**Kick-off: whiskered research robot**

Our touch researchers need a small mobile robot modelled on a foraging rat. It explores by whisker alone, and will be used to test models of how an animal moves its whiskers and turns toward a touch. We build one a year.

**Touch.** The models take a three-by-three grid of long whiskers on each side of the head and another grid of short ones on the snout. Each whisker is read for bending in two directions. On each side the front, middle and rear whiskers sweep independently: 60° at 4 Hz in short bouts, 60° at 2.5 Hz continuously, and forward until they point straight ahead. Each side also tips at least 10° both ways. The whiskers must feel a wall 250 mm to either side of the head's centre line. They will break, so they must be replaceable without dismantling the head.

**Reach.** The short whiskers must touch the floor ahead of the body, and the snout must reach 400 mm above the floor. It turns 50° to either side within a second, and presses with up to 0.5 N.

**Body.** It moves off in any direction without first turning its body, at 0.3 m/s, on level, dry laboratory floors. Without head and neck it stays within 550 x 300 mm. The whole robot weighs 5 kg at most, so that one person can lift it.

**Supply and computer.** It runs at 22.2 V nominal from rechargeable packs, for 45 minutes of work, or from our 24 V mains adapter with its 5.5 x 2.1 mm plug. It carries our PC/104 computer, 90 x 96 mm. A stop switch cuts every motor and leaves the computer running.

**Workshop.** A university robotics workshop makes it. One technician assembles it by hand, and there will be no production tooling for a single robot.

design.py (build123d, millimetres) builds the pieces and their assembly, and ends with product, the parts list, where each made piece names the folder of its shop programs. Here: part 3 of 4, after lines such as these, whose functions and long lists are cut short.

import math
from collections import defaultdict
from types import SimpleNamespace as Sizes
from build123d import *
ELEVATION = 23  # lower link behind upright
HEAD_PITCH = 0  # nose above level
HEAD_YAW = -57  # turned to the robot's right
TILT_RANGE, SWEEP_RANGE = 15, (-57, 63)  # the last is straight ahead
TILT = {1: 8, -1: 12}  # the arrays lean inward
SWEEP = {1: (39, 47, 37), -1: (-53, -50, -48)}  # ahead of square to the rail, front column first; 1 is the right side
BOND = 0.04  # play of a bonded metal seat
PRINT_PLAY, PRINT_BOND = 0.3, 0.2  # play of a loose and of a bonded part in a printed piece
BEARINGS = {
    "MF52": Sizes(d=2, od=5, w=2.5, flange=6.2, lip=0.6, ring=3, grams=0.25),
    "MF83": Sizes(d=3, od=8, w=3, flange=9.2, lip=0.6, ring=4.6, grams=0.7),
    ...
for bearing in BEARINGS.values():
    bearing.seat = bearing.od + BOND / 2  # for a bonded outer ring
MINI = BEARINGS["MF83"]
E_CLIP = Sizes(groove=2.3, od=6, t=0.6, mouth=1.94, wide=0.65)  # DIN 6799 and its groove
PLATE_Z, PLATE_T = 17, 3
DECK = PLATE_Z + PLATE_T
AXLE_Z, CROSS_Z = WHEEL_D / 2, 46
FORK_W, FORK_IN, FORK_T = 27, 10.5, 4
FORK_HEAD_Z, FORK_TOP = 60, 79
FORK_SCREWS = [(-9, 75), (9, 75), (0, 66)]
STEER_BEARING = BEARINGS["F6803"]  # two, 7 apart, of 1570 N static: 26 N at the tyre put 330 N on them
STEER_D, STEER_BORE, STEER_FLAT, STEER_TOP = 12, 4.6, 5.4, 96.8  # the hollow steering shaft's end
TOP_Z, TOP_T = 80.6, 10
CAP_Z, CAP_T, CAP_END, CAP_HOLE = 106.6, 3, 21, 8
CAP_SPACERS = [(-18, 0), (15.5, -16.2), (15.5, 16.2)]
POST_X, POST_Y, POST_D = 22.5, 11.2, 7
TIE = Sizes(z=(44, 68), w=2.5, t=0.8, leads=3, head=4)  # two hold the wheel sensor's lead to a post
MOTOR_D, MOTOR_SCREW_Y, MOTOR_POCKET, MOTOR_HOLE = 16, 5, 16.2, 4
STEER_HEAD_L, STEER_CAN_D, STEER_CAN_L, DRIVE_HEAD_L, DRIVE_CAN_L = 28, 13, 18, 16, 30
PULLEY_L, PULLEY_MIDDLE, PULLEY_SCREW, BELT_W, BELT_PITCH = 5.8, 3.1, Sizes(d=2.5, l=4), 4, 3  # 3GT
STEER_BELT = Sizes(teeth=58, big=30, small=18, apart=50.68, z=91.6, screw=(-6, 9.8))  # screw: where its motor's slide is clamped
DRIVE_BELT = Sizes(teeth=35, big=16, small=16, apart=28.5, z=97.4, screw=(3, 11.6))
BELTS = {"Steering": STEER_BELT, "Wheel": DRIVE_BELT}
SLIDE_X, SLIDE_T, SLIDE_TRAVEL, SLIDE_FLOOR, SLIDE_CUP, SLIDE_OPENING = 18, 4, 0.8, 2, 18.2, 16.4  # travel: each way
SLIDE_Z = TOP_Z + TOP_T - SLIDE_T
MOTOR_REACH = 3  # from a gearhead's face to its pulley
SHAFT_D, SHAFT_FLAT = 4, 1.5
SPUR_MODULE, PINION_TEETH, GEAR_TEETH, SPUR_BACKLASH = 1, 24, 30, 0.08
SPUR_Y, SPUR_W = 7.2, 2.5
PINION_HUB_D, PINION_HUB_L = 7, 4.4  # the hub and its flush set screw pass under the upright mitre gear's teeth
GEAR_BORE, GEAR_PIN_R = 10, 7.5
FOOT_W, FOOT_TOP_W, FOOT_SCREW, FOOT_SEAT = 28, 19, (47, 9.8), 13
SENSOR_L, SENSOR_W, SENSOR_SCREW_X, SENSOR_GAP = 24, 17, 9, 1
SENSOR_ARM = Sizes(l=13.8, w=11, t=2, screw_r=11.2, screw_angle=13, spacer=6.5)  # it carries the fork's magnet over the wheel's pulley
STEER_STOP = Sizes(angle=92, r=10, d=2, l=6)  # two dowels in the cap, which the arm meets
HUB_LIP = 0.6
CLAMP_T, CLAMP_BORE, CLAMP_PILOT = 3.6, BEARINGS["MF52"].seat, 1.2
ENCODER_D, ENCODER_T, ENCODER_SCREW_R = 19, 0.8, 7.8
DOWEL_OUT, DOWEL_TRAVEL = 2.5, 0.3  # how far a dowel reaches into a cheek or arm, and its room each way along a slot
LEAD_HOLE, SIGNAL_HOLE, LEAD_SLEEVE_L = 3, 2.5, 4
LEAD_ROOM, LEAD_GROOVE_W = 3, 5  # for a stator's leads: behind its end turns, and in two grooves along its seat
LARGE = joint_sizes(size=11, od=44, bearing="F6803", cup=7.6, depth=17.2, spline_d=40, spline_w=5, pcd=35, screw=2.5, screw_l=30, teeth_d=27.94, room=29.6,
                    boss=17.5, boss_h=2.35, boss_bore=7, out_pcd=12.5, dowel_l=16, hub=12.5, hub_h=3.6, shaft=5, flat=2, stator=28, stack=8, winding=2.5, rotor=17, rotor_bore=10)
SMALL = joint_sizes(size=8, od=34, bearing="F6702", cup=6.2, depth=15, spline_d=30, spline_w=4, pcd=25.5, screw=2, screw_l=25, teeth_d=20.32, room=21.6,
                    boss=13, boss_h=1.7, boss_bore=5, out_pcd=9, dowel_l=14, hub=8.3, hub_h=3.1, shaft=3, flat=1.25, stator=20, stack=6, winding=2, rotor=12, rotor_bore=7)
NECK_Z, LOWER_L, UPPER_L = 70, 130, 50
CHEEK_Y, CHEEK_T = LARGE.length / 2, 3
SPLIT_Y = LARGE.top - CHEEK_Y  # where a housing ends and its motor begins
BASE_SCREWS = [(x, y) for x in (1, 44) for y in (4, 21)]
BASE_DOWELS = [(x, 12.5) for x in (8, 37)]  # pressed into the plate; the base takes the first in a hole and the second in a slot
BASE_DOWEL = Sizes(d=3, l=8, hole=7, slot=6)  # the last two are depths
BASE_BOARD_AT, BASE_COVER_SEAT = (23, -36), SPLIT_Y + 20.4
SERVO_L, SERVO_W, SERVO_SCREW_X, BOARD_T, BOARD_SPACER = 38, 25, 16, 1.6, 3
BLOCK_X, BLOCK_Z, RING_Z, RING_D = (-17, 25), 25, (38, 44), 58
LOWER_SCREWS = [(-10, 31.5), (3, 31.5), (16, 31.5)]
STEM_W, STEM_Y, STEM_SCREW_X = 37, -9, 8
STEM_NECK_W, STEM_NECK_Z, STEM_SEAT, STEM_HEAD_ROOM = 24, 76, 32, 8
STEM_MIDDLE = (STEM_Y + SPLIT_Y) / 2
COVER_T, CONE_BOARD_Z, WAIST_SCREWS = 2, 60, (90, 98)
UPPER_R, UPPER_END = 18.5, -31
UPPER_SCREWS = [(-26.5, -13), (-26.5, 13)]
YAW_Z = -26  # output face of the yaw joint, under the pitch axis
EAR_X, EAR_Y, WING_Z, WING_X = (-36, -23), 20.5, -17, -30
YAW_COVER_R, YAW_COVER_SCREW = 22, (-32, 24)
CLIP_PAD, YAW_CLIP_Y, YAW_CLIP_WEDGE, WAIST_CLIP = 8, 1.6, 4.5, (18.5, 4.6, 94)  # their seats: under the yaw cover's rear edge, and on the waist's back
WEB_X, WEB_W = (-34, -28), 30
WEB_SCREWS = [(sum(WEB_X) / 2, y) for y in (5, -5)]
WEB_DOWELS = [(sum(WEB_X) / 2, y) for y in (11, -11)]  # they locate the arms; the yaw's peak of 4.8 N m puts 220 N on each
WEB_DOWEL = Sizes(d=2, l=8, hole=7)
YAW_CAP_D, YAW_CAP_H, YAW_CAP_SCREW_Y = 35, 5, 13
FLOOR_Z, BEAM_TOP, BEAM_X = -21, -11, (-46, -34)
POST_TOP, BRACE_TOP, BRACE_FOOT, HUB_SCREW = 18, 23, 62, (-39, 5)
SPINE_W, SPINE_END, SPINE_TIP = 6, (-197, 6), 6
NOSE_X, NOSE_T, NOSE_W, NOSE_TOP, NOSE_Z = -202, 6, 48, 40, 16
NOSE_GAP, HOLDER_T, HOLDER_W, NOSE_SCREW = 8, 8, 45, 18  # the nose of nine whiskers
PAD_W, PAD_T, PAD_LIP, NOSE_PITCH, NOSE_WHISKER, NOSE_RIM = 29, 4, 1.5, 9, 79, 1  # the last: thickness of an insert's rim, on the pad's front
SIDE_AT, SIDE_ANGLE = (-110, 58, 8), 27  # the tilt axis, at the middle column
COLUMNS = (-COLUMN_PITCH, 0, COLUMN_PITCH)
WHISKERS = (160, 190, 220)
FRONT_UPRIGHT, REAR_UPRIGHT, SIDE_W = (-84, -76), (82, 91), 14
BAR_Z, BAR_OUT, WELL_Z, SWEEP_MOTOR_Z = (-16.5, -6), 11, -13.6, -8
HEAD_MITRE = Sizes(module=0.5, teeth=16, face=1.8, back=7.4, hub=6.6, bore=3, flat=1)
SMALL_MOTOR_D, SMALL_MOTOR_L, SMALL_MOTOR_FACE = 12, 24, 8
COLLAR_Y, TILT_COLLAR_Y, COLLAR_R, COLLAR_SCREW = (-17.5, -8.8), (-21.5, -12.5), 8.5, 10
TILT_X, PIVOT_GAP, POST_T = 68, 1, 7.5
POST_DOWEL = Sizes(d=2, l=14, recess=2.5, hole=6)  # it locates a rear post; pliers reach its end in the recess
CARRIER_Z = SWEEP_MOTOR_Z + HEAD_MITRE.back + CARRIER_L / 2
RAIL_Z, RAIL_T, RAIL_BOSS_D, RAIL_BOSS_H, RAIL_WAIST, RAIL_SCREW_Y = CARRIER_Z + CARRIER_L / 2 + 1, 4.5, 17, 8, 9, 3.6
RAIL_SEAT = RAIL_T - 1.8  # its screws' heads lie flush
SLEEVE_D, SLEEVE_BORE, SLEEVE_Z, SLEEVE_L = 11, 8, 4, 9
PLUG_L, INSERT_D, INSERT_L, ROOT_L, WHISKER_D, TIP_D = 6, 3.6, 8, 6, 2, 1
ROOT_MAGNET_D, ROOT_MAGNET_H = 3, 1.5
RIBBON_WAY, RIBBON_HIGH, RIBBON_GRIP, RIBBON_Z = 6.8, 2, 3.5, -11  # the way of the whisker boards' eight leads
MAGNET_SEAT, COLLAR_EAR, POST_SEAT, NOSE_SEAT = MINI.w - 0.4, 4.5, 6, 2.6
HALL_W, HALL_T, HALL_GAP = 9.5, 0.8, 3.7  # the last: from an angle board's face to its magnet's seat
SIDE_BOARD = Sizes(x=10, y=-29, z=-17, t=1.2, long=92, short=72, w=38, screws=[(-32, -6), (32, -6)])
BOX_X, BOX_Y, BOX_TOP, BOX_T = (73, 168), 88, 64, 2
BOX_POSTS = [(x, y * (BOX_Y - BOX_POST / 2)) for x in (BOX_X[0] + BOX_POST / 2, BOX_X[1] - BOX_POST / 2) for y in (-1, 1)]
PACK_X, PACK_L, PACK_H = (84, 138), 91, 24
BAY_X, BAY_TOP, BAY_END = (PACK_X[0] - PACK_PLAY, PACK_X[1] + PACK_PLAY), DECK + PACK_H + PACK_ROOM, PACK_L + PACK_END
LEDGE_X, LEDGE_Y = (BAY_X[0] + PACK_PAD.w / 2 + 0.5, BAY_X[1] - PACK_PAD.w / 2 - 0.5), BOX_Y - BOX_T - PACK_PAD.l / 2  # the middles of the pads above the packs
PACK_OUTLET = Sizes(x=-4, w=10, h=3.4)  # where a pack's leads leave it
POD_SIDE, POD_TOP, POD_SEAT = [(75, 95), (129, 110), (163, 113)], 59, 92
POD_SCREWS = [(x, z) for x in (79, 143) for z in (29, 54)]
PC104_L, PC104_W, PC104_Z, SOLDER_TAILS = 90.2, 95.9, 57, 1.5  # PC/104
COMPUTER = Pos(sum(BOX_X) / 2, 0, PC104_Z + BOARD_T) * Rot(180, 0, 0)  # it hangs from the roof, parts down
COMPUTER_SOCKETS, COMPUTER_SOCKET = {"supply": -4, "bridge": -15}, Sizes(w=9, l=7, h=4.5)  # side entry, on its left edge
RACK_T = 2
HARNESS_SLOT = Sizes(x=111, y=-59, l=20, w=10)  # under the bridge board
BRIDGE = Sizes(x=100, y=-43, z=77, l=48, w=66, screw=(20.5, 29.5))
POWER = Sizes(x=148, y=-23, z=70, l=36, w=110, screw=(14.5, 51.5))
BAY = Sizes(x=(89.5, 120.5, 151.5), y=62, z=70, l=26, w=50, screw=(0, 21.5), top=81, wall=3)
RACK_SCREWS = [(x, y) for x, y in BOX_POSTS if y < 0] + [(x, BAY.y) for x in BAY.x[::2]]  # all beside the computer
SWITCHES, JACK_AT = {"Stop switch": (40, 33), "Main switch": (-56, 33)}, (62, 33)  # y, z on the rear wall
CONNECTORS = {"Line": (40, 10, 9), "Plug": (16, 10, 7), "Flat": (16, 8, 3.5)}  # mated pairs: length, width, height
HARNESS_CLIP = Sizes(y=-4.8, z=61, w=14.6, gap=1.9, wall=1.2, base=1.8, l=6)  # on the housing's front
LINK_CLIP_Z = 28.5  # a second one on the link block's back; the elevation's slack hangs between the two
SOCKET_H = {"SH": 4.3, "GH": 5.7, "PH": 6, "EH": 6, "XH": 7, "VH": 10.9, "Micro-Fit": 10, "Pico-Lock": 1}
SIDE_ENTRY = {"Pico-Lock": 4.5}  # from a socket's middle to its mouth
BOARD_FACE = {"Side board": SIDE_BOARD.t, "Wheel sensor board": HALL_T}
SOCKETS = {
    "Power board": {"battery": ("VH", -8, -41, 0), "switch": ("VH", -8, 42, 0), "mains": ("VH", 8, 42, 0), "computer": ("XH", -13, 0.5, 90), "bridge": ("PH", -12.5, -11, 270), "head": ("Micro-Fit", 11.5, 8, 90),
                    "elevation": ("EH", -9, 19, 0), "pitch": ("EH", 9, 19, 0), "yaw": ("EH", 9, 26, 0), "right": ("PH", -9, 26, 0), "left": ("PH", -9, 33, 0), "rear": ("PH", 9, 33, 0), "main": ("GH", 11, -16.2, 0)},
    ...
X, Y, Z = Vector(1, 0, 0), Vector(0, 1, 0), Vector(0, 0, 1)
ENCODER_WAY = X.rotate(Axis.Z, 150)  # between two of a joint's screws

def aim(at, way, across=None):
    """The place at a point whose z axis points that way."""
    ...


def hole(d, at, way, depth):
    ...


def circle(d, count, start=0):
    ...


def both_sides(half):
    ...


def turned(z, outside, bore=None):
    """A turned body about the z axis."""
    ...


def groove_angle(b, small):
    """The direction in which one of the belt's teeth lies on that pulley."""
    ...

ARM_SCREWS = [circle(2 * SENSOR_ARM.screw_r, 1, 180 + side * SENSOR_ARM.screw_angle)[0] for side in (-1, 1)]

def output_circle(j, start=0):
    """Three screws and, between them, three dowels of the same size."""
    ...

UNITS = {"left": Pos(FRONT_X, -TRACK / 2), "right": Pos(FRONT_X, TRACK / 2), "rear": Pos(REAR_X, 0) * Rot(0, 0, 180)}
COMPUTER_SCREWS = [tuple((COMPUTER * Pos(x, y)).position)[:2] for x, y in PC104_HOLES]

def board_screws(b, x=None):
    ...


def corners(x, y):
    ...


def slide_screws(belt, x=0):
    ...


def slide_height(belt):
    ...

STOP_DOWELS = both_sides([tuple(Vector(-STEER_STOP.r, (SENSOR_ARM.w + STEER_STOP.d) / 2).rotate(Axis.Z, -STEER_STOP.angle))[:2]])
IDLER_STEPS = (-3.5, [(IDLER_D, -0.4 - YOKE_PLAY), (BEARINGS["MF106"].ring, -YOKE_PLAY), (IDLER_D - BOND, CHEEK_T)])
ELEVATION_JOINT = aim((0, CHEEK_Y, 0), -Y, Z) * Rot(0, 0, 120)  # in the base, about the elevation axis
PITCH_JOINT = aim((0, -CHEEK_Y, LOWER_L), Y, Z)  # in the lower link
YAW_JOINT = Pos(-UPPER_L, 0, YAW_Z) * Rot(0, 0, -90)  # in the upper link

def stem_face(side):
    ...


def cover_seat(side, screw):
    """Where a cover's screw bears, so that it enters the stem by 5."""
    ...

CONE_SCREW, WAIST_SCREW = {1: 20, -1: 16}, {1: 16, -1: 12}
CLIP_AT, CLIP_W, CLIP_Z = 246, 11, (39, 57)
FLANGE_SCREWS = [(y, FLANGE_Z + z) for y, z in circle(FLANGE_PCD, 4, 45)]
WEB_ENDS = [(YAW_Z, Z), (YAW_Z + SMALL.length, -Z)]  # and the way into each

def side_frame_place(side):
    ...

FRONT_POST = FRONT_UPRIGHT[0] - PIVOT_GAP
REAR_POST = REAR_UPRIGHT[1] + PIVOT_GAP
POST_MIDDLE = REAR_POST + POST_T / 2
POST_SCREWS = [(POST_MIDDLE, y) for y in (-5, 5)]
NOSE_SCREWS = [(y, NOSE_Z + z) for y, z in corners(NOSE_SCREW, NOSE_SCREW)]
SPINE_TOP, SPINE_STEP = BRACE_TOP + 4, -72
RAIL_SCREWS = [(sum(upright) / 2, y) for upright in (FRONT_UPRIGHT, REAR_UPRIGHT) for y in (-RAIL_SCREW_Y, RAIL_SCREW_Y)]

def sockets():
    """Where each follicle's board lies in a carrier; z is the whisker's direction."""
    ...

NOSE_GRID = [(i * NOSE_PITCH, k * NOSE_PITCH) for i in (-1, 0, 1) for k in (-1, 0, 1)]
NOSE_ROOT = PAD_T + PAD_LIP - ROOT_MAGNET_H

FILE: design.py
def make_nose_pad():
    with BuildPart() as pad:
        for width, high in ((PAD_W, PAD_T), (PAD_W - 4 - PRINT_PLAY, PAD_T + PAD_LIP)):
            with BuildSketch():
                RectangleRounded(width, width, 3)
            extrude(amount=high)
        for x, y in NOSE_GRID:
            hole(INSERT_D + BOND, (x, y, 0), Z, PAD_T + PAD_LIP)
    return pad.part


def make_nose_insert():
    """Its rim lies on the pad's front, where tweezers grip it."""
    with BuildPart() as insert:
        turned(0, [(INSERT_D, NOSE_ROOT), (INSERT_D + 2, NOSE_ROOT + NOSE_RIM)])
        hole(WHISKER_D + PRINT_BOND, (0, 0, NOSE_ROOT + NOSE_RIM), -Z, NOSE_ROOT)
    return insert.part


# ---------------------------------------------------------------- Putting it together
PLACES, BODIES = defaultdict(list), defaultdict(list)
JOINS, JOINTS, COUPLES, DRIVES, GROUPS, WHEELS = [], [], [], [], [], []
HERE, OVER = Pos(), Rot(180, 0, 0)
HALF_TOOTH = 180 / HEAD_MITRE.teeth
OUTPUT_SCREWS = {11: "Countersunk screw M2.5x16", 8: "Cap screw M2x14"}  # of class 10.9; their grip carries a joint's rated torque, and the dowels between them its peak


def point(frame, at=(0, 0, 0)):
    return [round(v, 4) for v in (frame * Pos(at)).position]


def heading(frame, way=Z):
    return [round(v, 7) for v in (frame * Pos(way)).position - frame.position]


class Bench:
    """Pieces that go together in order. Places are in the bench's frame, ways in that of the piece."""

    def __init__(self, name, frame, body):
        self.name, self.frame, self.body, self.steps = name, frame, body, []

    def aside(self, name, at=HERE, body=None):
        return Bench(f"{self.name} {name}", self.frame * at, body or self.body)

    def copy(self, piece, at=HERE, body=None, **joins):
        PLACES[piece].append(self.frame * at)
        copy = f"{piece}-{len(PLACES[piece])}"
        BODIES[body or self.body].append(copy)
        JOINS.extend([copy, other, how] for how, other in joins.items())
        return copy

    def step(self, copies, at=HERE, way=Z, travel=40):
        self.steps.append({"put": copies, "from": heading(self.frame * at, way), "travel": travel} if self.steps else {"put": copies})

    def put(self, piece, at=HERE, way=Z, body=None, travel=40, **joins):
        copy = self.copy(piece, at, body, **joins)
        self.step([copy], at, way, travel)
        return copy

    def several(self, piece, points, way, at=HERE, travel=40, across=None, body=None, **joins):
        """Screws and the like, whose own z axis points the way they come from."""
        copies = [self.copy(piece, at * aim(p, way, across), body, **joins) for p in points]
        self.step(copies, at, way, travel)
        return copies

    def bearing(self, kind, at, seat_in, inner_body, travel=15, how="glue", body=None):
        """It goes in from its flange's side. Gives the inner ring."""
        # A bonded outer ring has retaining compound in metal, and epoxy in ABS.
        # "press" on an inner ring: a push fit against a shoulder, with a light compound, so that the shaft can be drawn out
        rings = [self.copy(f"Bearing {kind} outer ring", at, body, **{how: seat_in}), self.copy(f"Bearing {kind} inner ring", at, inner_body)]
        self.step(rings, at, -Z, travel)
        return rings[1]

    def take(self, group, way=Z, travel=80, path=None):
        """A group that was built aside; its way is in its own frame."""
        GROUPS.append({"group": group.name, "steps": group.steps})
        if path:
            self.steps.append({"put": [f"@{group.name}"], "path": [heading(group.frame, Vector(move)) for move in path]})
        else:
            self.step([f"@{group.name}"], self.frame.inverse() * group.frame, way, travel)


def join(how, piece, *others):
    JOINS.extend([other, piece, how] for other in others)


def hinge(name, on, moves, frame, way=Z, travel=None):
    JOINTS.append({"name": name, "type": "hinge", "on": on, "moves": moves, "at": point(frame), "axis": heading(frame, way), **({"range": list(travel)} if travel else {})})


def drive(joint, by, rated, peak, speed, **more):
    DRIVES.append({"joint": joint, "by": by, "rated": rated, "peak": peak, "speed": speed, **more})


def fit_fork(unit, name, top_plate):
    """The fork in its bearings, with its wheel, cross shaft and upright drive shaft."""
    fork, wheel, cross, upright = (f"{name} {part}" for part in ("fork", "wheel", "cross shaft", "drive shaft"))
    # The bare head goes into the lower bearing while a sleeve backs that inner ring through the open seat.
    # It then stands on the anvil, and a flat tool pushes both rings of the upper bearing home
    steering = lambda at: unit.bearing("F6803", at, top_plate, fork, how="press")
    head = unit.put("Fork head", way=-Z, body=fork, press=steering(Pos(0, 0, TOP_Z - STEER_BEARING.lip)))
    join("press", head, steering(Pos(0, 0, TOP_Z + TOP_T + STEER_BEARING.lip) * OVER))
    turn = Rot(0, 0, HALF_TOOTH)
    lower = unit.bearing("MF84", Pos(0, 0, FORK_HEAD_Z - MINI.lip), head, upright, body=fork)
    upper = unit.bearing("MF84", Pos(0, 0, STEER_TOP + MINI.lip) * OVER, head, upright, body=fork)
    drive_shaft = unit.put("Drive shaft", turn, -Z, upright, 70)
    join("press", drive_shaft, lower, upper)
    unit.put("Gear spacer", way=-Z, body=upright)
    mitre = unit.put("Fork mitre gear", Pos(0, 0, CROSS_Z) * turn, -Z, upright, glue=drive_shaft)

    bench = unit.aside("fork", body=fork)
    cheeks = {side: bench if side < 0 else bench.aside("plate") for side in (-1, 1)}  # the first plate locates both shafts, and takes the mitre gear's thrust
    rings = {wheel: [], cross: []}
    for side, on in cheeks.items():
        at = aim((0, side * FORK_IN, 0), side * Y, -side * X)
        plate = on.put("Fork plate", at)
        for body, z in ((wheel, AXLE_Z), (cross, CROSS_Z)):
            rings[body].append(on.bearing("MF83", at * Pos(0, z, -MINI.lip), plate, body))

    shaft = bench.aside("cross shaft", aim((0, 0, CROSS_Z), Y, X), cross)
    cross_shaft = shaft.put("Fork shaft")
    pinion = shaft.put("Pinion", glue=cross_shaft)
    shaft.put("Set screw M2x2", aim((SHAFT_FLAT + 2, 0, SPUR_Y - PINION_HUB_L / 2), X))
    cross_mitre = shaft.put("Fork mitre gear", OVER, glue=cross_shaft)
    join("press", cross_shaft, *rings[cross])

    axle = bench.aside("wheel", aim((0, 0, AXLE_Z), Y, X), wheel)
    hub = axle.put("Wheel hub")
    gear = axle.put("Wheel gear", glue=hub)
    axle.put("Dowel 2x8", Pos(GEAR_PIN_R, 0, SPUR_Y + SPUR_W - 8), press=hub)  # every dowel: m6 in H7, with retaining compound
    tyre = axle.put("Tyre", way=-Z, glue=hub)
    join("press", axle.put("Fork shaft", glue=hub), *rings[wheel])
    bench.take(axle)
    bench.take(shaft)

    for side, on in cheeks.items():
        unit.take(on, -Z if side < 0 else Y)
        unit.several("Countersunk screw M2.5x8", [(x, side * (FORK_IN + FORK_T), z) for x, z in FORK_SCREWS], side * Y, body=fork)

    hinge(f"{name} steering", "chassis", fork, unit.frame * Pos(0, 0, TOP_Z), travel=(-90, 90))
    hinge(wheel, fork, wheel, axle.frame)
    hinge(cross, fork, cross, shaft.frame)
    hinge(upright, fork, upright, unit.frame * Pos(0, 0, TOP_Z))
    COUPLES.append({"follows": cross, "drive": wheel, "ratio": -GEAR_TEETH / PINION_TEETH, "between": [pinion, gear]})
    COUPLES.append({"follows": upright, "drive": cross, "ratio": 1, "between": [mitre, cross_mitre]})
    WHEELS.append([wheel, tyre])


def fit_pulley(bench, piece, at, across, body):
    pulley = bench.put(piece, at, body=body)
    bench.put(f"Set screw M{PULLEY_SCREW.d}x{PULLEY_SCREW.l}", at * aim((across + PULLEY_SCREW.l, 0, PULLEY_MIDDLE), X), body=body, travel=12)
    return pulley

def fit_motor_slide(unit, name, job):
    """A gearmotor with its slide and pulley, which lifts out as one. Gives the motor's parts and the pulley."""
    belt, body = BELTS[job], f"{name} {job.lower()} motor"
    slide, turn = unit.aside(f"{job.lower()} slide", Pos(belt.apart, 0, SLIDE_Z)), Rot(0, 0, groove_angle(belt, True))
    face = Pos(0, 0, slide_height(belt) - SLIDE_FLOOR)
    slide.put(f"{job} slide")
    motor = [slide.copy(f"{job} gearhead", face), slide.copy(f"{job} motor", face), slide.copy(f"{job} motor shaft", face * turn, body)]
    slide.step(motor, way=-Z)
    slide.several("Countersunk screw M2x6", [(x, y, slide_height(belt)) for x, y in corners(0, MOTOR_SCREW_Y)], Z)
    pulley = fit_pulley(slide, f"{job} motor pulley", face * Pos(0, 0, MOTOR_REACH) * turn, HEAD_MITRE.flat, body)
    unit.take(slide)
    unit.several("Cap screw M2.5x10", [(x, y, TOP_Z) for x, y in slide_screws(belt, belt.apart)], -Z, travel=12)
    hinge(body, "chassis", body, slide.frame * face)
    return motor[1:], pulley


def fit_drive_unit(robot, name):
    unit, top = Bench(f"{name} drive unit", UNITS[name], "chassis"), TOP_Z + TOP_T
    fork, upright = f"{name} fork", f"{name} drive shaft"
    fit_fork(unit, name, unit.put("Top plate"))
    posts = both_sides([(POST_X, POST_Y)])
    uprights = unit.several("Drive post", [(x, y, TOP_Z) for x, y in posts], -Z)
    unit.several("Countersunk screw M3x12", [(x, y, SLIDE_Z) for x, y in posts], Z)
    big = {"Steering": fit_pulley(unit, "Steering pulley", Pos(0, 0, STEER_BELT.z), STEER_FLAT, fork),
           "Wheel": fit_pulley(unit, "Wheel pulley", Pos(0, 0, DRIVE_BELT.z) * Rot(0, 0, HALF_TOOTH), SHAFT_FLAT, upright)}
    motors = {}
    for job in reversed(BELTS):
        motors[job], small = fit_motor_slide(unit, name, job)
        loop = unit.copy(f"{job} belt", Pos(0, 0, BELTS[job].z + PULLEY_MIDDLE))
        unit.steps.append({"put": [loop], "in_place": "wound"})  # looped over its pulleys before the slide is seated
        COUPLES.append({"follows": f"{name} {job.lower()} motor", "drive": upright if job == "Wheel" else f"{name} steering", "between": [small, big[job]], "belt": loop})

    on_pulley = unit.aside("sensor arm", Pos(0, 0, STEER_BELT.z + PULLEY_L), fork)
    on_pulley.steps, arm = unit.steps, on_pulley.aside("magnet", Pos(0, 0, SENSOR_ARM.spacer))
    on_pulley.several(f"Spacer M2x{SENSOR_ARM.spacer}", [(x, y, 0) for x, y in ARM_SCREWS], Z)
    arm.put("Fork magnet", glue=arm.put("Sensor arm"))
    on_pulley.take(arm)
    on_pulley.several("Countersunk screw M2x12", [(x, y, SENSOR_ARM.spacer + SENSOR_ARM.t) for x, y in ARM_SCREWS], Z)
    unit.several("Cap spacer", [(x, y, top) for x, y in CAP_SPACERS], Z)
    lid = unit.aside("cap", Pos(0, 0, CAP_Z))
    lid.several(f"Dowel {STEER_STOP.d}x{STEER_STOP.l}", [(x, y, CAP_T) for x, y in STOP_DOWELS], -Z, press=lid.put("Drive cap"))
    unit.take(lid)
    unit.several("Countersunk screw M2.5x25", [(x, y, CAP_Z + CAP_T) for x, y in CAP_SPACERS], Z)
    board = CAP_Z + CAP_T + SENSOR_GAP
    unit.several(f"Spacer M2x{SENSOR_GAP}", [(x, y, CAP_Z + CAP_T) for x, y in corners(SENSOR_SCREW_X, 0)], Z)
    unit.put("Wheel sensor board", Pos(0, 0, board))
    unit.several("Cap screw M2x5", [(x, y, board + HALL_T) for x, y in corners(SENSOR_SCREW_X, 0)], Z)

    ties = [unit.copy("Cable tie", Pos(POST_X, -POST_Y, z), tie=uprights[1]) for z in TIE.z]
    unit.steps.append({"put": ties, "in_place": "tied"})

    robot.put("Drive foot", unit.frame * Pos(0, 0, DECK))
    robot.several("Cap screw M2.5x16", [(x, y, DECK + FOOT_SEAT) for x, y in both_sides([FOOT_SCREW])], Z, unit.frame)
    robot.take(unit)
    robot.several("Cap screw M3x10", [(x, y, PLATE_Z) for x, y in posts], -Z, unit.frame)
    drive(f"{name} steering", motors["Steering"], 0.75, 1.1, 180)
    drive(f"{name} wheel", motors["Wheel"], 0.3, 0.5, 1200, **{"with": f"{name} steering"})


def fit_joint(bench, name, j, housing, at, turned_to, output):
    """Gear, motor and encoder in a housing. turned_to: the joint's frame as its output stands."""
    size, rotor, small = f"size {j.size}", f"{name} rotor", BEARINGS["MF52"]
    out = bench.frame.inverse() * turned_to
    ring = bench.bearing(j.bearing, at * Pos(0, 0, HUB_LIP), housing, output)
    hub = bench.aside(f"{name} hub", out, output)
    boss = hub.put(f"Output hub {size}", press=ring)
    hub.several(f"Dowel {j.screw}x{j.dowel_l}", [(x, y, j.dowel_l - DOWEL_OUT) for x, y in output_circle(j)[1]], -Z, press=boss)
    bench.take(hub, -Z)
    # Cup and plate slide over the dowels with 0.1 a side. Retaining compound fills that, and keeps them on the hub while the cheek is off
    cup = bench.put(f"Flexspline {size}", out, body=output, glue=boss)
    clamp = bench.aside(f"{name} clamp plate", out, output)
    plate = clamp.put(f"Clamp plate {size}", glue=boss)
    clamp.bearing("MF52", Pos(0, 0, j.clamp + CLAMP_T + small.lip) * OVER, plate, rotor)
    bench.take(clamp)
    bench.put(f"Circular spline {size}", at)

    spindle = bench.aside(rotor, at, rotor)
    shaft = spindle.put(f"Rotor shaft {size}")
    magnets = spindle.put(f"Motor rotor {size}", way=-Z, glue=shaft)
    generator = spindle.put(f"Wave generator {size}", way=-Z, glue=shaft)
    for way in (X, Y):
        spindle.put("Set screw M2x3", aim(way * (j.flat + 3) + Z * j.set_screws, way))

    motor = bench.aside(f"{name} motor", at)
    can = motor.put(f"Motor housing {size}")
    join("press", shaft, motor.bearing("MF83", Pos(0, 0, j.wall - MINI.lip), can, rotor, 30))
    stator = [motor.copy(f"Motor stator {size}", glue=can), motor.copy(f"Motor windings {size}")]
    motor.step(stator, way=-Z)  # its leads go ahead along the grooves, and are drawn out through their holes as it slides home
    motor.several("Motor lead sleeve", [(0, j.od / 2 - LEAD_SLEEVE_L, j.leads)], Y, glue=can)
    motor.several("Encoder lead sleeve", [ENCODER_WAY * (j.od / 2 - LEAD_SLEEVE_L) + Z * j.leads], ENCODER_WAY, glue=can)
    motor.take(spindle, -Z)  # a sleeve backs the bearing's inner ring from behind the can, so that no force goes through the balls
    motor.put(f"E-clip {E_CLIP.groove}", Pos(0, 0, j.back), -X, rotor, 25)
    bench.take(motor)

    lid = bench.aside(f"{name} end cap", at)
    cap = lid.put(f"End cap {size}")
    idler = bench.aside(f"{name} idler", out)  # the pin goes into the loose bearing, whose inner ring lies on the anvil
    ring = idler.bearing("MF106", Pos(0, 0, j.cap_end + BEARINGS["MF106"].lip) * OVER, cap, output)
    pin = idler.put("Idler pin", Pos(0, 0, j.length), body=output, press=ring)
    idler.put("Angle magnet", Pos(0, 0, j.length + IDLER_STEPS[0]), -Z, output, glue=pin)
    lid.take(idler)
    lid.several(f"End cap sleeve {size}", [ENCODER_WAY * (j.od / 2 - j.cap_wall) + Z * j.signals], ENCODER_WAY, glue=cap)
    lid.put("Encoder board", Pos(0, 0, j.encoder), -Z)
    lid.several("Cap screw M1.6x4", [(x, y, j.encoder) for x, y in corners(0, ENCODER_SCREW_R)], -Z)
    bench.take(lid)
    bench.several(f"Cap screw M{j.screw}x{j.screw_l}", [(x, y, j.seat) for x, y in circle(j.pcd, 6)], Z, at)

    hinge(rotor, bench.body, rotor, bench.frame * at)
    COUPLES.append({"follows": rotor, "drive": name, "ratio": -100, "between": [generator, cup], "unit": True})
    return pin, [stator[0], magnets]


def fit_output_plate(robot, piece, at, j, body):
    plate = robot.aside(piece.lower(), at, body)
    plate.steps = robot.steps
    plate.put(piece)
    plate.several(OUTPUT_SCREWS[j.size], [(x, y, CHEEK_T) for x, y in output_circle(j, 90)[0]], Z)


def fit_servo_board(bench, at):
    """Its spacers stand on the housing's face; the cover's screws hold it."""
    bench.several("Spacer M2.5x3", [(x, y, 0) for x, y in corners(SERVO_SCREW_X, 0)], Z, at)
    bench.put("Servo board", at * Pos(0, 0, BOARD_SPACER))


BASE = Pos(0, 0, NECK_Z)
LOWER = BASE * Rot(0, ELEVATION, 0)
UPPER = LOWER * Pos(0, 0, LOWER_L) * Rot(0, HEAD_PITCH - ELEVATION, 0)
HEAD = UPPER * Pos(-UPPER_L, 0, 0) * Rot(0, 0, HEAD_YAW)
ON_WAIST = Pos(WAIST_CLIP) * Rot(0, 0, 180)
ON_YAW_COVER = Pos(EAR_X[1] - YAW_CLIP_WEDGE / 2, YAW_CLIP_Y, UPPER_R - YAW_CLIP_WEDGE / 2) * Rot(0, -135, 0)


def cheek_place(side):
    return aim((0, side * CHEEK_Y, 0), side * Y, -side * X)


def fit_neck(robot):
    base = Bench("neck base", BASE, "chassis")
    pin, motor = fit_joint(base, "elevation", LARGE, base.put("Neck base"), ELEVATION_JOINT, LOWER * ELEVATION_JOINT, "lower link")
    fit_servo_board(base, aim((BASE_BOARD_AT[0], -SPLIT_Y, BASE_BOARD_AT[1]), -Y, X))
    base.put("Base cover", way=-Y)
    base.several("Cap screw M2.5x25", [(BASE_BOARD_AT[0] + x, -BASE_COVER_SEAT, BASE_BOARD_AT[1]) for x, _ in corners(SERVO_SCREW_X, 0)], -Y)
    robot.several(f"Dowel {BASE_DOWEL.d}x{BASE_DOWEL.l}", [(x, y, PLATE_Z) for x, y in BASE_DOWELS], Z, press="Chassis plate-1")
    robot.take(base)
    robot.several("Cap screw M4x10", [(x, y, PLATE_Z) for x, y in BASE_SCREWS], -Z)
    hinge("elevation", "chassis", "lower link", BASE, -Y, (ELEVATION - 25, ELEVATION + 80))
    drive("elevation", motor, 5, 11, 90)

    lower = Bench("lower link", LOWER, "lower link")
    pitch_pin, motor = fit_joint(lower, "pitch", LARGE, lower.put("Pitch housing"), PITCH_JOINT, UPPER * Pos(0, 0, -LOWER_L) * PITCH_JOINT, "upper link")
    link = lower.put("Link block", way=-Z)
    lower.several("Cap screw M4x20", [(x, STEM_MIDDLE, STEM_SEAT) for x, _ in corners(STEM_SCREW_X, 0)], -Z)
    for side, hand in ((1, "right"), (-1, "left")):
        fit_servo_board(lower, aim((0, stem_face(side), CONE_BOARD_Z), side * Y, -side * X))
        cone = lower.put(f"Neck cone {hand}", way=side * Y)
        lower.several(f"Cap screw M2.5x{CONE_SCREW[side]}", [(x, cover_seat(side, CONE_SCREW[side]), CONE_BOARD_Z) for x, _ in corners(SERVO_SCREW_X, 0)], side * Y)
        waist = lower.put(f"Waist cover {hand}", way=side * Y)
        if side > 0:
            lower.put("Lead clip", ON_WAIST, -X, glue=waist)
        lower.several(f"Cap screw M2.5x{WAIST_SCREW[side]}", [(0, cover_seat(side, WAIST_SCREW[side]), z) for z in WAIST_SCREWS], side * Y)
    lower.put("Cone clip", way=Vector(*circle(2, 1, CLIP_AT)[0]), glue=cone)
    lower.put("Cable clip", Pos(BLOCK_X[1], 0, LINK_CLIP_Z) * Rot(0, 0, 180), -X, glue=link)
    fit_output_plate(robot, "Lower output cheek", LOWER * cheek_place(1), LARGE, "lower link")
    robot.take(lower)
    on_link = Bench("lower link", LOWER, "lower link")
    on_link.steps = robot.steps
    for side in (1, -1):
        if side < 0:
            on_link.put("Lower idler cheek", cheek_place(-1), glue=pin)
        on_link.several("Countersunk screw M2.5x8", [(x, side * (CHEEK_Y + CHEEK_T), z) for x, z in LOWER_SCREWS], side * Y)
    hinge("pitch", "lower link", "upper link", UPPER, Y, (ELEVATION - HEAD_PITCH - 24, ELEVATION - HEAD_PITCH + 160))
    drive("pitch", motor, 5, 11, 120)

    upper = Bench("upper link", UPPER, "upper link")
    yaw_pin, motor = fit_joint(upper, "yaw", SMALL, upper.put("Yaw housing"), YAW_JOINT, HEAD * Pos(UPPER_L, 0, 0) * YAW_JOINT, "head")
    cover = upper.put("Yaw cover")
    upper.put("Lead clip", ON_YAW_COVER, -X, travel=15, glue=cover)
    upper.several("Cap screw M2x6", [(x, y, UPPER_R + COVER_T) for x, y in both_sides([YAW_COVER_SCREW])], Z)
    fit_output_plate(upper, "Lower yoke arm", Pos(-UPPER_L, 0, YAW_Z) * Rot(0, 0, HEAD_YAW) * OVER, SMALL, "head")
    fit_output_plate(robot, "Upper output cheek", UPPER * cheek_place(-1), LARGE, "upper link")
    robot.take(upper, -X)
    on_link = Bench("upper link", UPPER, "upper link")
    on_link.steps = robot.steps
    for side in (-1, 1):
        if side > 0:
            on_link.put("Upper idler cheek", cheek_place(1), glue=pitch_pin)
        on_link.several("Countersunk screw M2.5x8", [(x, side * (CHEEK_Y + CHEEK_T), z) for x, z in UPPER_SCREWS], side * Y)
    hinge("yaw", "upper link", "head", HEAD, Z, (-60 - HEAD_YAW, 60 - HEAD_YAW))
    drive("yaw", motor, 2.1, 4.8, 120)
    return yaw_pin


def fit_small_motor(bench, job, name, at, turn, frame, way=Z):
    """A gearmotor with its mitre gear, in a collar, where a shoulder sets the mesh. at: the gear's apex, z toward the motor."""
    body, face = f"{name} motor", Pos(0, 0, SMALL_MOTOR_FACE) * OVER
    group = bench.aside(body, at)
    parts = [group.copy(f"{job} motor", face, clamp=frame), group.copy(f"{job} motor shaft", Rot(0, 0, HALF_TOOTH - turn) * face, body)]
    group.step(parts)
    gear = group.put("Head mitre gear", Rot(0, 0, HALF_TOOTH - turn), -Z, body, glue=parts[1])
    bench.take(group, way, 30)
    hinge(body, bench.body, body, group.frame)
    return parts, gear


def column_place(side, k):
    return Pos(COLUMNS[k], 0, 0) * Rot(0, 0, 90 * (1 - side) + side * SWEEP[side][k])


def fit_column(array, name, side, k, ring):
    column = array.aside(f"column {k + 1}", column_place(side, k), name)
    middle = Pos(0, 0, CARRIER_Z)
    carrier = column.put("Carrier", middle)
    for socket in sockets():
        at = middle * socket
        column.put("Hall board", at, -Z, glue=carrier)
        follicle = column.aside(f"follicle {len(PLACES['Follicle sleeve']) + 1}", at * Pos(0, 0, SLEEVE_Z))
        sleeve = follicle.put("Follicle sleeve", glue=carrier)  # a peelable adhesive, as on the Hall boards, so that a broken whisker is changed with its follicle
        plug = follicle.put("Follicle plug", Pos(0, 0, SLEEVE_L - PLUG_L), glue=sleeve)
        insert = follicle.put("Root insert", Pos(0, 0, SLEEVE_L - INSERT_L), -Z, glue=plug)
        follicle.put("Whisker magnet", Pos(0, 0, SLEEVE_L - INSERT_L) * OVER, glue=insert)
        column.take(follicle)
        ROOTS.append((f"Whisker {WHISKERS[k]}", follicle.frame * Pos(0, 0, SLEEVE_L), name, insert))
    back = column.put("Carrier back", middle, -Y, glue=carrier)
    column.put("Ribbon sleeve", middle * aim((0, 0.4, RIBBON_Z), -Y, X), travel=10, glue=back)
    shaft = column.copy("Column shaft", glue=carrier, press=ring)
    spindle = column.aside("shaft")
    spindle.step([shaft])
    gear = spindle.put("Head mitre gear", Pos(0, 0, SWEEP_MOTOR_Z), glue=shaft)
    column.take(spindle, -Z)
    pin = column.put("Pivot pin", Pos(0, 0, RAIL_Z), glue=carrier)  # pins and shafts cure in their bearings, which takes up the prints' scatter
    column.put("Angle magnet", Pos(0, 0, RAIL_Z + MAGNET_SEAT), glue=pin)
    array.take(column)
    return pin, gear


ROOTS = []


def fit_side(head, frame, side, hand):
    at, body = side_frame_place(side), f"{hand} array"
    board = at * Pos(SIDE_BOARD.x, side * SIDE_BOARD.y, SIDE_BOARD.z - SIDE_AT[2]) * Rot(0, 0, 90 * (1 - side))
    head.several("Insert M2x4", [(x, y, 0) for x, y in SIDE_BOARD.screws], Z, board, press=frame)
    head.put("Side board", board)
    head.several("Cap screw M2x5", [(x, y, SIDE_BOARD.t) for x, y in SIDE_BOARD.screws], Z, board)
    tilt_motor, tilt_pinion = fit_small_motor(head, "Tilt", f"{hand} tilt", at * aim((TILT_X, 0, 0), -side * Y, X), side * TILT[side], frame, -Z)
    head.several("Tapping screw 2.2x9.5", [(TILT_X + COLLAR_SCREW, side * sum(TILT_COLLAR_Y) / 2, COLLAR_EAR)], Z, at)

    array, along = Bench(body, head.frame * at * Rot(side * TILT[side], 0, 0), body), aim((0, 0, 0), X, Z)
    side_frame = array.put(f"Side frame {hand}")
    pivot = array.aside("pivot", aim((FRONT_POST, 0, 0), -X))  # the pin goes into the loose bearing, which is bonded in the head frame as the array is hung
    pivot.put("Pivot pin", way=-Z, glue=side_frame, press=pivot.bearing("MF83", Pos(0, 0, -MINI.lip), frame, body, body="head"))
    array.take(pivot)
    tilt_shaft = array.put("Tilt shaft", along, glue=side_frame)
    tilt_gear = array.put("Head mitre gear", along * Pos(0, 0, TILT_X), -Z, travel=12, glue=tilt_shaft)
    array.put("Angle magnet", along * Pos(0, 0, REAR_POST + MAGNET_SEAT), glue=tilt_shaft)
    array.put("Flat connector", aim((REAR_UPRIGHT[1] + CONNECTORS["Flat"][2] / 2, 0, RAIL_Z - 15), Z, -Y), Y, glue=side_frame)
    top = array.aside("rail", Pos(0, 0, RAIL_Z))
    rail = top.put("Rail")
    for k, x in enumerate(COLUMNS):
        name, turn = f"{hand} sweep {k + 1}", side * SWEEP[side][k]
        column = f"{hand} column {k + 1}"
        ring = array.bearing("MF83", Pos(x, 0, WELL_Z + MINI.lip) * OVER, side_frame, column)
        motor, pinion = fit_small_motor(array, "Sweep", name, aim((x, 0, SWEEP_MOTOR_Z), -side * Y, X), turn, side_frame)
        array.several("Tapping screw 2.2x9.5", [(x - COLLAR_SCREW, side * sum(COLLAR_Y) / 2, SWEEP_MOTOR_Z + COLLAR_EAR)], Z)
        pin, gear = fit_column(array, column, side, k, ring)
        join("press", pin, top.bearing("MF83", Pos(x, 0, -MINI.lip), rail, column))
        top.put("Hall board", Pos(x, 0, MAGNET_SEAT + HALL_GAP + HALL_T) * OVER, -Z, glue=rail)
        hinge(name, body, column, array.frame * Pos(x, 0, CARRIER_Z), side * Z, (SWEEP_RANGE[0] - SWEEP[side][k], SWEEP_RANGE[1] - SWEEP[side][k]))
        COUPLES.append({"follows": f"{name} motor", "drive": name, "ratio": -side, "between": [pinion, gear]})
        # Column, gears and rotor have 3.8e-5 kg m2. A sweep of 60 degrees asks 0.005 N m rms at 3 Hz, which is kept up, and 0.02 at its ends at 5 Hz, in bouts
        drive(name, motor, 0.01, 0.024, 940)
    array.take(top)
    array.several("Tapping screw 2.2x9.5", [(x, y, RAIL_Z + RAIL_SEAT) for x, y in RAIL_SCREWS], Z)
    head.take(array, path=[(4.5, 0, 0), (0, side * 70, 0)])

    rear = head.aside(f"{hand} post", at)
    post = rear.put(f"Rear post {hand}")
    join("press", tilt_shaft, rear.bearing("MF83", along * Pos(0, 0, REAR_POST - MINI.lip), post, body))
    rear.put("Hall board", along * Pos(0, 0, REAR_POST + MAGNET_SEAT + HALL_GAP + HALL_T) * OVER, -Z, glue=post)
    head.take(rear, X)
    head.put(f"Dowel {POST_DOWEL.d}x{POST_DOWEL.l}", at * Pos(POST_MIDDLE, 0, FLOOR_Z - SIDE_AT[2]), -Z, press=frame)
    head.several("Tapping screw 2.2x9.5", [(x, side * y, FLOOR_Z - SIDE_AT[2] + POST_SEAT) for x, y in POST_SCREWS], -Z, at)
    hinge(f"{hand} tilt", "head", body, array.frame, side * X, (-TILT_RANGE - TILT[side], TILT_RANGE - TILT[side]))
    COUPLES.append({"follows": f"{hand} tilt motor", "drive": f"{hand} tilt", "ratio": -side, "between": [tilt_pinion, tilt_gear]})
    drive(f"{hand} tilt", tilt_motor, 0.07, 0.18, 60)


NOSE = aim((NOSE_X - NOSE_T - NOSE_GAP - BOARD_T, 0, NOSE_Z), -X, Y)  # in the head, on the nose board's face


def fit_head(robot, yaw_pin):
    head = Bench("head", HEAD, "head")
    frame = head.put("Head frame")
    head.several("Insert M3x5", [(BEAM_X[1], y, z) for y, z in FLANGE_SCREWS], X, press=frame)  # every insert is knurled and melted in
    head.several("Insert M2.5x5", [(NOSE_X - NOSE_T, y, z) for y, z in NOSE_SCREWS], -X, press=frame)
    head.put("Brace")
    head.several("Tapping screw 2.2x9.5", [(x, y, BEAM_TOP + 4) for x, y in both_sides([(HUB_SCREW[0], BRACE_FOOT)])], Z)
    for side, hand in ((1, "right"), (-1, "left")):
        fit_side(head, frame, side, hand)
    head.put("Plug connector", aim((SPINE_STEP + 16, 0, SPINE_TOP + CONNECTORS["Plug"][2] / 2), X, Y), Y, glue=head.put("Spine"))
    head.several("Tapping screw 2.2x16", [(x, y, SPINE_TOP) for x, y in both_sides([HUB_SCREW])], Z)
    head.several("Tapping screw 2.2x16", [(SPINE_END[0], 0, SPINE_END[1] + SPINE_TIP)], Z)
    head.several("Spacer M2.5x8", [(NOSE_X - NOSE_T, y, z) for y, z in NOSE_SCREWS], -X)
    head.put("Nose board", NOSE * Pos(0, 0, -BOARD_T) * Rot(0, 0, 180))
    nose, pad_at = head.aside("nose", NOSE), Pos(0, 0, HOLDER_T - PAD_LIP - PAD_T)
    pad = nose.put("Nose pad", pad_at, -Z, glue=nose.put("Nose holder"))
    inserts = []
    for k, (x, y) in enumerate(NOSE_GRID):
        root = nose.aside(f"insert {k + 1}", pad_at * Pos(x, y, ROOT_MAGNET_H))
        inserts.append(root.put("Nose insert", glue=pad))  # the follicles' peelable adhesive, so that a broken whisker is changed with its insert
        root.put("Whisker magnet", OVER, glue=inserts[-1])
        nose.take(root)
    head.take(nose)
    head.several("Cap screw M2.5x20", [(x, y, HOLDER_T - NOSE_SEAT) for x, y in corners(NOSE_SCREW, NOSE_SCREW)], Z, NOSE)
    web = head.put("Yoke web", way=X)
    for z, way in WEB_ENDS:
        head.several(f"Dowel {WEB_DOWEL.d}x{WEB_DOWEL.l}", [Vector(x, y, z) + way * (WEB_DOWEL.l - DOWEL_OUT) for x, y in WEB_DOWELS], -way, travel=12, press=web)
    head.several("Countersunk screw M3x10", [(WEB_X[1], y, z) for y, z in FLANGE_SCREWS], X)

    robot.take(head, path=[(0, 0, DOWEL_OUT + 1), (-200, 0, 0)])
    on_head, top = Bench("head", HEAD, "head"), YAW_Z + SMALL.length
    on_head.steps = robot.steps
    on_head.several("Cap screw M2.5x8", [(x, y, YAW_Z - CHEEK_T) for x, y in WEB_SCREWS], -Z)
    on_head.put("Upper yoke arm", Pos(0, 0, top), glue=yaw_pin)
    on_head.several("Cap screw M2.5x8", [(x, y, top + CHEEK_T) for x, y in WEB_SCREWS], Z)
    on_head.put("Yaw cap", Pos(0, 0, top + CHEEK_T))
    on_head.several("Cap screw M2x6", [(x, y, top + CHEEK_T + YAW_CAP_H - 2) for x, y in corners(0, YAW_CAP_SCREW_Y)], Z)
    for whisker, insert in zip(on_head.several("Nose whisker", [(x, y, PAD_T + PAD_LIP + NOSE_RIM) for x, y in NOSE_GRID], Z, NOSE * pad_at), inserts):
        join("glue", insert, whisker)
    for piece, at, body, insert in ROOTS:
        robot.put(piece, at, body=body, glue=insert)


def fit_housing(robot):
    box = robot.aside("housing")
    housing = box.put("Housing")
    box.several("Insert M3x5", [(x, y, PC104_Z + BOARD_T) for x, y in COMPUTER_SCREWS], -Z, press=housing)
    box.put("Computer", COMPUTER)
    box.several("Cap screw M3x6", [(x, y, PC104_Z) for x, y in COMPUTER_SCREWS], -Z)
    box.several("Pack pad", [(x, y, BAY_TOP) for x in LEDGE_X for y in (-LEDGE_Y, LEDGE_Y)], -Z, across=Y, glue=housing)
    for x, way in zip(BAY_X, (X, -X)):
        box.several("Guide pad", [(x, y, DECK + PACK_H / 2) for y in (-LEDGE_Y, LEDGE_Y)], way, travel=15, across=Y, glue=housing)
    for name, at in SWITCHES.items():
        box.put(name, aim((BOX_X[1], *at), X, Y), snap=housing)
    box.put("Supply socket", aim((BOX_X[1], *JACK_AT), X))
    box.put("Socket nut", aim((BOX_X[1] - BOX_T, *JACK_AT), -X, Z), travel=14)
    box.put("Cable clip", Pos(BOX_X[0], HARNESS_CLIP.y, HARNESS_CLIP.z), -X, glue=housing)
    robot.take(box)
    robot.several("Tapping screw 2.9x9.5", [(x, y, PLATE_Z) for x, y in BOX_POSTS], -Z)
    for side, hand in ((1, "right"), (-1, "left")):
        robot.put("Battery pack", Pos(sum(PACK_X) / 2, side * PACK_L / 2, DECK), side * Y, travel=120)
        pod = robot.aside(f"{hand} battery cover")
        pod.put("Cover pad", aim((sum(PACK_X) / 2, side * BAY_END, DECK + PACK_H / 2), -side * Y, X), glue=pod.put(f"Battery cover {hand}"))
        robot.take(pod, side * Y)
        robot.several("Tapping screw 2.2x9.5", [(x, side * POD_SEAT, z) for x, z in POD_SCREWS], side * Y)
    robot.put("Board rack")
    robot.several("Tapping screw 2.2x6.5", [(x, y, BOX_TOP + RACK_T) for x, y in RACK_SCREWS], Z)
    for piece, b, x in (("Bridge board", BRIDGE, BRIDGE.x), ("Power board", POWER, POWER.x), *(("Drive board", BAY, x) for x in BAY.x)):
        robot.put(piece, Pos(x, b.y, b.z))
        robot.several("Tapping screw 2.2x6.5", [(x, y, b.z + BOARD_T) for x, y in board_screws(b, x)], Z)


def fit_connectors(robot):
    """They hang in their leads; the last of the long ones lies on the deck."""
    for at, way in (((126, -92.5, 83), (22, 27, 18)), ((128, -109, 69), (29, 26, 7)), ((266, 104, DECK + CONNECTORS["Line"][2] / 2), (3, -1, 0))):
        robot.put("Line connector", aim(at, way, Z.cross(Vector(way))), Y)
    robot.put("Plug connector", aim((54, -23, 72), (1, 0, 4), Y), -X)


def lay_out():
    robot = Bench("robot", HERE, "chassis")
    robot.put("Chassis plate", Pos(0, 0, PLATE_Z))
    for name in UNITS:
        fit_drive_unit(robot, name)
    fit_housing(robot)
    yaw_pin = fit_neck(robot)
    fit_connectors(robot)
    fit_head(robot, yaw_pin)
    return GROUPS + robot.steps


def placed(name, piece):
    return [at * piece for at in PLACES[name]]


# ---------------------------------------------------------------- Cables
RED, ORANGE, LEMON, SOOT, PINK = "#b5200f plastic", "#e2600f plastic", "#e6c51a plastic", "#1a1512 plastic", "#d9485a plastic"
HALLS_A_SIDE = 4 * len(COLUMNS) + 1  # three whiskers and the angle of each column, then the tilt
CABLES = []
# A lead of several cores (three phases and Hall wires, supply and CAN, an encoder's seven) is drawn as one or two strands


def stops(body, frame, *points, shift=(0, 0, 0), held=None):
    """held: the way in which a clip, tie or sleeve holds the lead there."""
    return [(body, Vector(point(frame, Vector(p) + Vector(shift))), held and Vector(heading(frame, held))) for p in points]


def terminal(piece, k, at, way):
    """Where a lead leaves that copy."""
    frame, body = PLACES[piece][k], next(body for body, copies in BODIES.items() if f"{piece}-{k + 1}" in copies)
    return [(body, Vector(point(frame, at)), Vector(heading(frame, way)))]


def socket(board, k, name, pin=0):
    """pin: how far along the socket the lead lies."""
    family, x, y, turn = SOCKETS[board][name]
    face, way = (0, -1) if board == "Nose board" else (BOARD_FACE.get(board, BOARD_T), 1)
    at = Vector(x, y, face + way * SOCKET_H[family]) + X.rotate(Axis.Z, turn) * pin
    out = -Y.rotate(Axis.Z, turn) if family in SIDE_ENTRY else way * Z
    return terminal(board, k, at + out * SIDE_ENTRY.get(family, 0), out)


def mouth(plug, k, end, across=0, high=0):
    return terminal(f"{plug} connector", k, (across, high, end * CONNECTORS[plug][0] / 2), end * Z)


def cable(d, finish, *runs):
    way = [stop for run in runs for stop in run]
    legs = [(b[1] - a[1]).normalized() for a, b in zip(way, way[1:])]
    headings = [way[0][2], *((a + b).normalized() if held is None else held for a, b, (_, _, held) in zip(legs, legs[1:], way[1:])), -way[-1][2]]
    CABLES.append({"d": d, "finish": finish, "through": [[body, [round(v, 2) for v in at], [round(v, 3) for v in to]] for (body, at, _), to in zip(way, headings)]})


def twin(d, finish, across, *runs):
    """Two leads side by side."""
    for k in (-0.52, 0.52):
        cable(d, finish, [(body, at + across * (k * d), way) for run in runs for body, at, way in run])


def on_deck(*points, shift=(0, 0, 0)):
    return stops("chassis", HERE, *points, shift=shift)

def wire_supply():
    power = lambda name, pin=0: socket("Power board", 0, name, pin)
    outlet = lambda pack, k: terminal("Battery pack", pack, (PACK_OUTLET.x + k, -PACK_L / 2, PACK_H + PACK_OUTLET.h / 2), -Y)
    plus, minus = -2, 2  # the pins of both packs' plugs, and of the board's socket
    for k, finish, pin in ((1, RED, plus), (-1, SOOT, minus)):
        cable(1.8, finish, outlet(1, k), on_deck((107, -98, 50), (107, -103, 58), (108.5, -110.5, 66), shift=(k, 0, 0)), mouth("Line", 0, -1, pin))
        cable(1.8, finish, outlet(0, k), on_deck((110, -28, 45.8), (115.5, -64, 45.8), (115.5, -91, 46), (114.5, -99.5, 51), (111, -106, 57), shift=(k, 0, 0)),
              on_deck((104 + k, -112 - k, 59), (100 + k, -121, 60), (106 + k, -127 - k, 63)), mouth("Line", 1, -1, pin))
    cable(1.8, ORANGE, mouth("Line", 0, 1, plus), on_deck((149, -73, 94), (155, -76, 84), (149, -87, 76)), mouth("Line", 1, 1, minus))  # it puts the packs in series
    cable(1.8, SOOT, mouth("Line", 0, 1, minus), on_deck((141, -69.5, 95)), power("battery", minus))
    cable(1.8, RED, mouth("Line", 1, 1, plus), on_deck((156, -88, 77), (162, -78, 91), (152, -68, 104), (141, -64, 101)), power("battery", plus))
    for k, finish in ((-1, SOOT), (1, RED)):
        cable(1.2, finish, power("main", 0.65 * k), on_deck((163, -31, 89), (173, -8, 88), (187, 4, 64), (193, 5, 38), (182, 6, 26), (164, 6, 25), (149, 0, 25), (143, -20, 27), (142.5, -46, 31), shift=(0, 0.3 * k, 0.7 * k)),
              terminal("Main switch", 0, (3.5 * k, 0, -17.1), -Z))
    for k, finish in ((-1, RED), (1, ORANGE)):
        cable(2.2, finish, power("switch", 4 * k), on_deck((148, 13, 102), (172, 6, 104), (197, 8, 92), (223, 12, 70), (244, 14, 42), (238, 6, 24), (210, 3, 22), (186, 12, 23), (166, 13, 25), (146, 15, 25), (141.5, 28, 28), shift=(0, 1.3 * k, 1.2 * k + 1.2)),
              terminal("Stop switch", 0, (3.5 * k, 0, -17.1), -Z))
    for k, finish in ((-1, LEMON), (1, SOOT)):
        cable(2.2, finish, power("mains", 2 * k), on_deck((166, 25, 92), (190, 27, 73), (208, 29, 51), (213, 26, 33), (200, 21, 27), (180, 20, 29), (165, 20, 30), (153, 24, 40), (146.5, 40, 44), (145, 55, 39), shift=(1.3 * k, 1.2 * k, 0)),
              terminal("Supply socket", 0, (1.5 * k, 0, -13), -Z))
    cable(2.4, ORANGE, power("bridge"), on_deck((133, -24, 92), (118, -5, 92), (94, -8, 90), (83, -21, 94)), socket("Bridge board", 0, "bus"))
    # The computer's two leads rise through the roof, and run under the bridge board
    for name, finish, lane, start, over in (("supply", RED, 4, power("computer"), [(131, -15, 88.5), (120, -2.5, 82), (115, -5, 74)]),
                                            ("bridge", SOOT, -4, socket("Bridge board", 0, "computer"), [(108, -8.5, 92.5), (114.5, -1, 81.5), (110.5, -3.5, 71.5)])):
        x, y = HARNESS_SLOT.x + lane, HARNESS_SLOT.y
        cable(2, finish, start, on_deck(*over, (x, -16, 70), (x, y + 12, 70), (x, y + 0.5, BOX_TOP + 1), (x, y + 1.5, PC104_Z)),
              terminal("Computer", 0, (COMPUTER_SOCKETS[name], PC104_W / 2, BOARD_T + COMPUTER_SOCKET.h / 2), Y))


def wire_drive_units():
    """Leads of a unit: steering motor, wheel motor, wheel sensor."""
    for k, (name, x) in enumerate(zip(UNITS, BAY.x)):
        board, inboard = lambda job: socket("Drive board", k, job), 1 if name == "left" else -1
        local = lambda *points, **more: stops("chassis", UNITS[name], *points, **more)
        over = [(134, 24, 92), (126, 62, 90), (x + 6, 79, 97)] if k == 0 else [(134 + 12 * (k - 1), 34, 96), (x - 5, 68, 92)]
        cable(2.4, (SOOT, RED, RED)[k], socket("Power board", 0, name), on_deck(*over), board("bus"))
        run = {"left": [(72, 54, 88), (67, 59, 54), (68, 50, 27), (67, 20, 22.5), (63, -10, 22.5), (53, -33, 23), (22, -48, 23), (-8, -70, 26)],
               "right": [(76, 60, 92), (66, 66, 56), (52, 60, 25), (20, 60, 23), (-8, 74, 26)],
               "rear": [(153, 34, 98), (172, 18, 108), (198, 16, 99), (226, 21, 78), (251, 25, 45), (274, 27, 24)]}[name]
        beside_foot = [(62, 20 * inboard, 31), (43, 18 * inboard, 38)]
        ends = (local((34, 9 * inboard, 40)) + terminal("Steering motor", k, (-STEER_CAN_D / 2 + 0.7, 0, 1 - STEER_HEAD_L - STEER_CAN_L), -X),
                local((31, 9 * inboard, 37)) + terminal("Wheel motor", k, (0, 0, -DRIVE_HEAD_L - DRIVE_CAN_L), -Z))
        for job, lane, end, finish in zip(("steering", "wheel"), (-1, 1), ends, (LEMON, SOOT) if name == "rear" else (ORANGE, RED)):
            start = [(x + 6 * lane - 6, 44, 87 + 3 * k)] * (name == "right")
            cable(2, finish, board(job), on_deck(*start), on_deck(*run, shift=(0.8 * lane, 1.1 * lane, 0)), local(*beside_foot, shift=(0, 1.1 * lane * inboard, 0)), end)
        tied = [(POST_X, -POST_Y - POST_D / 2 - 1, z + way * TIE.w) for z in TIE.z for way in (-1, 1)]
        across = [(46, 19, 44), (36.5, 7.5, 45), (35.5, -8, 38.5)] if inboard > 0 else [(47, -21, 32.5)]
        climb = local((64, 22 * inboard, 34), *across, (29, -17, 31), *tied, (23, -21, 84), (22, -22, 96), (17, -19.5, 116), (6, -9, 124))
        sensor = socket("Wheel sensor board", k, "sensor")
        if name == "rear":
            cable(1.6, ORANGE, board("sensor"), on_deck((167, 80, 88), (190, 92, 50), (225, 109, 25)), mouth("Line", 2, -1))
            cable(1.6, ORANGE, mouth("Line", 2, 1), on_deck((303, 88, 22), (300, 62, 21.5), (281, 40, 23)), climb, sensor)
        else:
            twin(1.4, PINK, Vector(0.9, 0.45 * -inboard, 0), board("sensor"), on_deck((x - 2, 72, 88), *[(74, 60, 87)] * (name == "left")), on_deck(*run[name == "left":], shift=(0, 0, 2.2)), climb, sensor)


def joint_leads(size, k, j):
    """The starts of a joint's motor, Hall and encoder leads, as far as the outside of its housing."""
    frame, body = PLACES[f"Motor housing size {size}"][k], ("chassis", "lower link")[k] if j is LARGE else "upper link"
    on_turns = (j.rotor / 2 + 1.2, j.wall - LEAD_ROOM + 0.7)  # they are laced to the back of the end turns
    return [[(body, Vector(point(frame, way * r + Z * z)), Vector(heading(frame, way))) for r, z in (start, (j.od / 2 - sleeve, high), (j.od / 2, high))]
            for way, start, high, sleeve in ((Y, on_turns, j.leads, LEAD_SLEEVE_L), (ENCODER_WAY, on_turns, j.leads, LEAD_SLEEVE_L), (ENCODER_WAY, (5, j.signals), j.signals, j.cap_wall))]


# From the housing's clip to the link's, six leads hang in a loop of 150, of which the end of the elevation's range draws out 115
SLACK = [(68, -1, 44), (65, 10, 34), (63, 26, 31), (61, 41, 38), (58, 47, 52), (53, 40, 65), (47, 26, 69), (40, 12, 70)]
LANE = 2.4  # from lead to lead


def over_elevation(k):
    """The way of the k-th of the six leads through both clips and the loop, where they lie twisted into a bundle."""
    c, line = HARNESS_CLIP, [Vector(p) for p in SLACK]
    off, lane = c.base + c.gap / 2, LANE * (k - 2.5)
    ways = [(b - a).normalized() for a, b in zip(line[:1] + line, line[1:] + line[-1:])]
    loop = [p + (X - way * way.X).normalized().rotate(Axis((0, 0, 0), way), 60 * k + 50 * n) * LANE for n, (p, way) in enumerate(zip(line, ways))]
    clipped = [(BOX_X[0] - off, c.y + lane, c.z + z) for z in (c.l / 2, -c.l / 2)]
    return (on_deck((BOX_X[0] - off, c.y + lane, c.z + c.l + 1)) + stops("chassis", HERE, *clipped, held=-Z) + on_deck(*loop)
            + stops("lower link", LOWER, *[(BLOCK_X[1] + off, lane, LINK_CLIP_Z + z) for z in (-c.l / 2, c.l / 2)], held=Z) + stops("lower link", LOWER, (RING_D / 2 + 2, lane, RING_Z[0] + 1)))
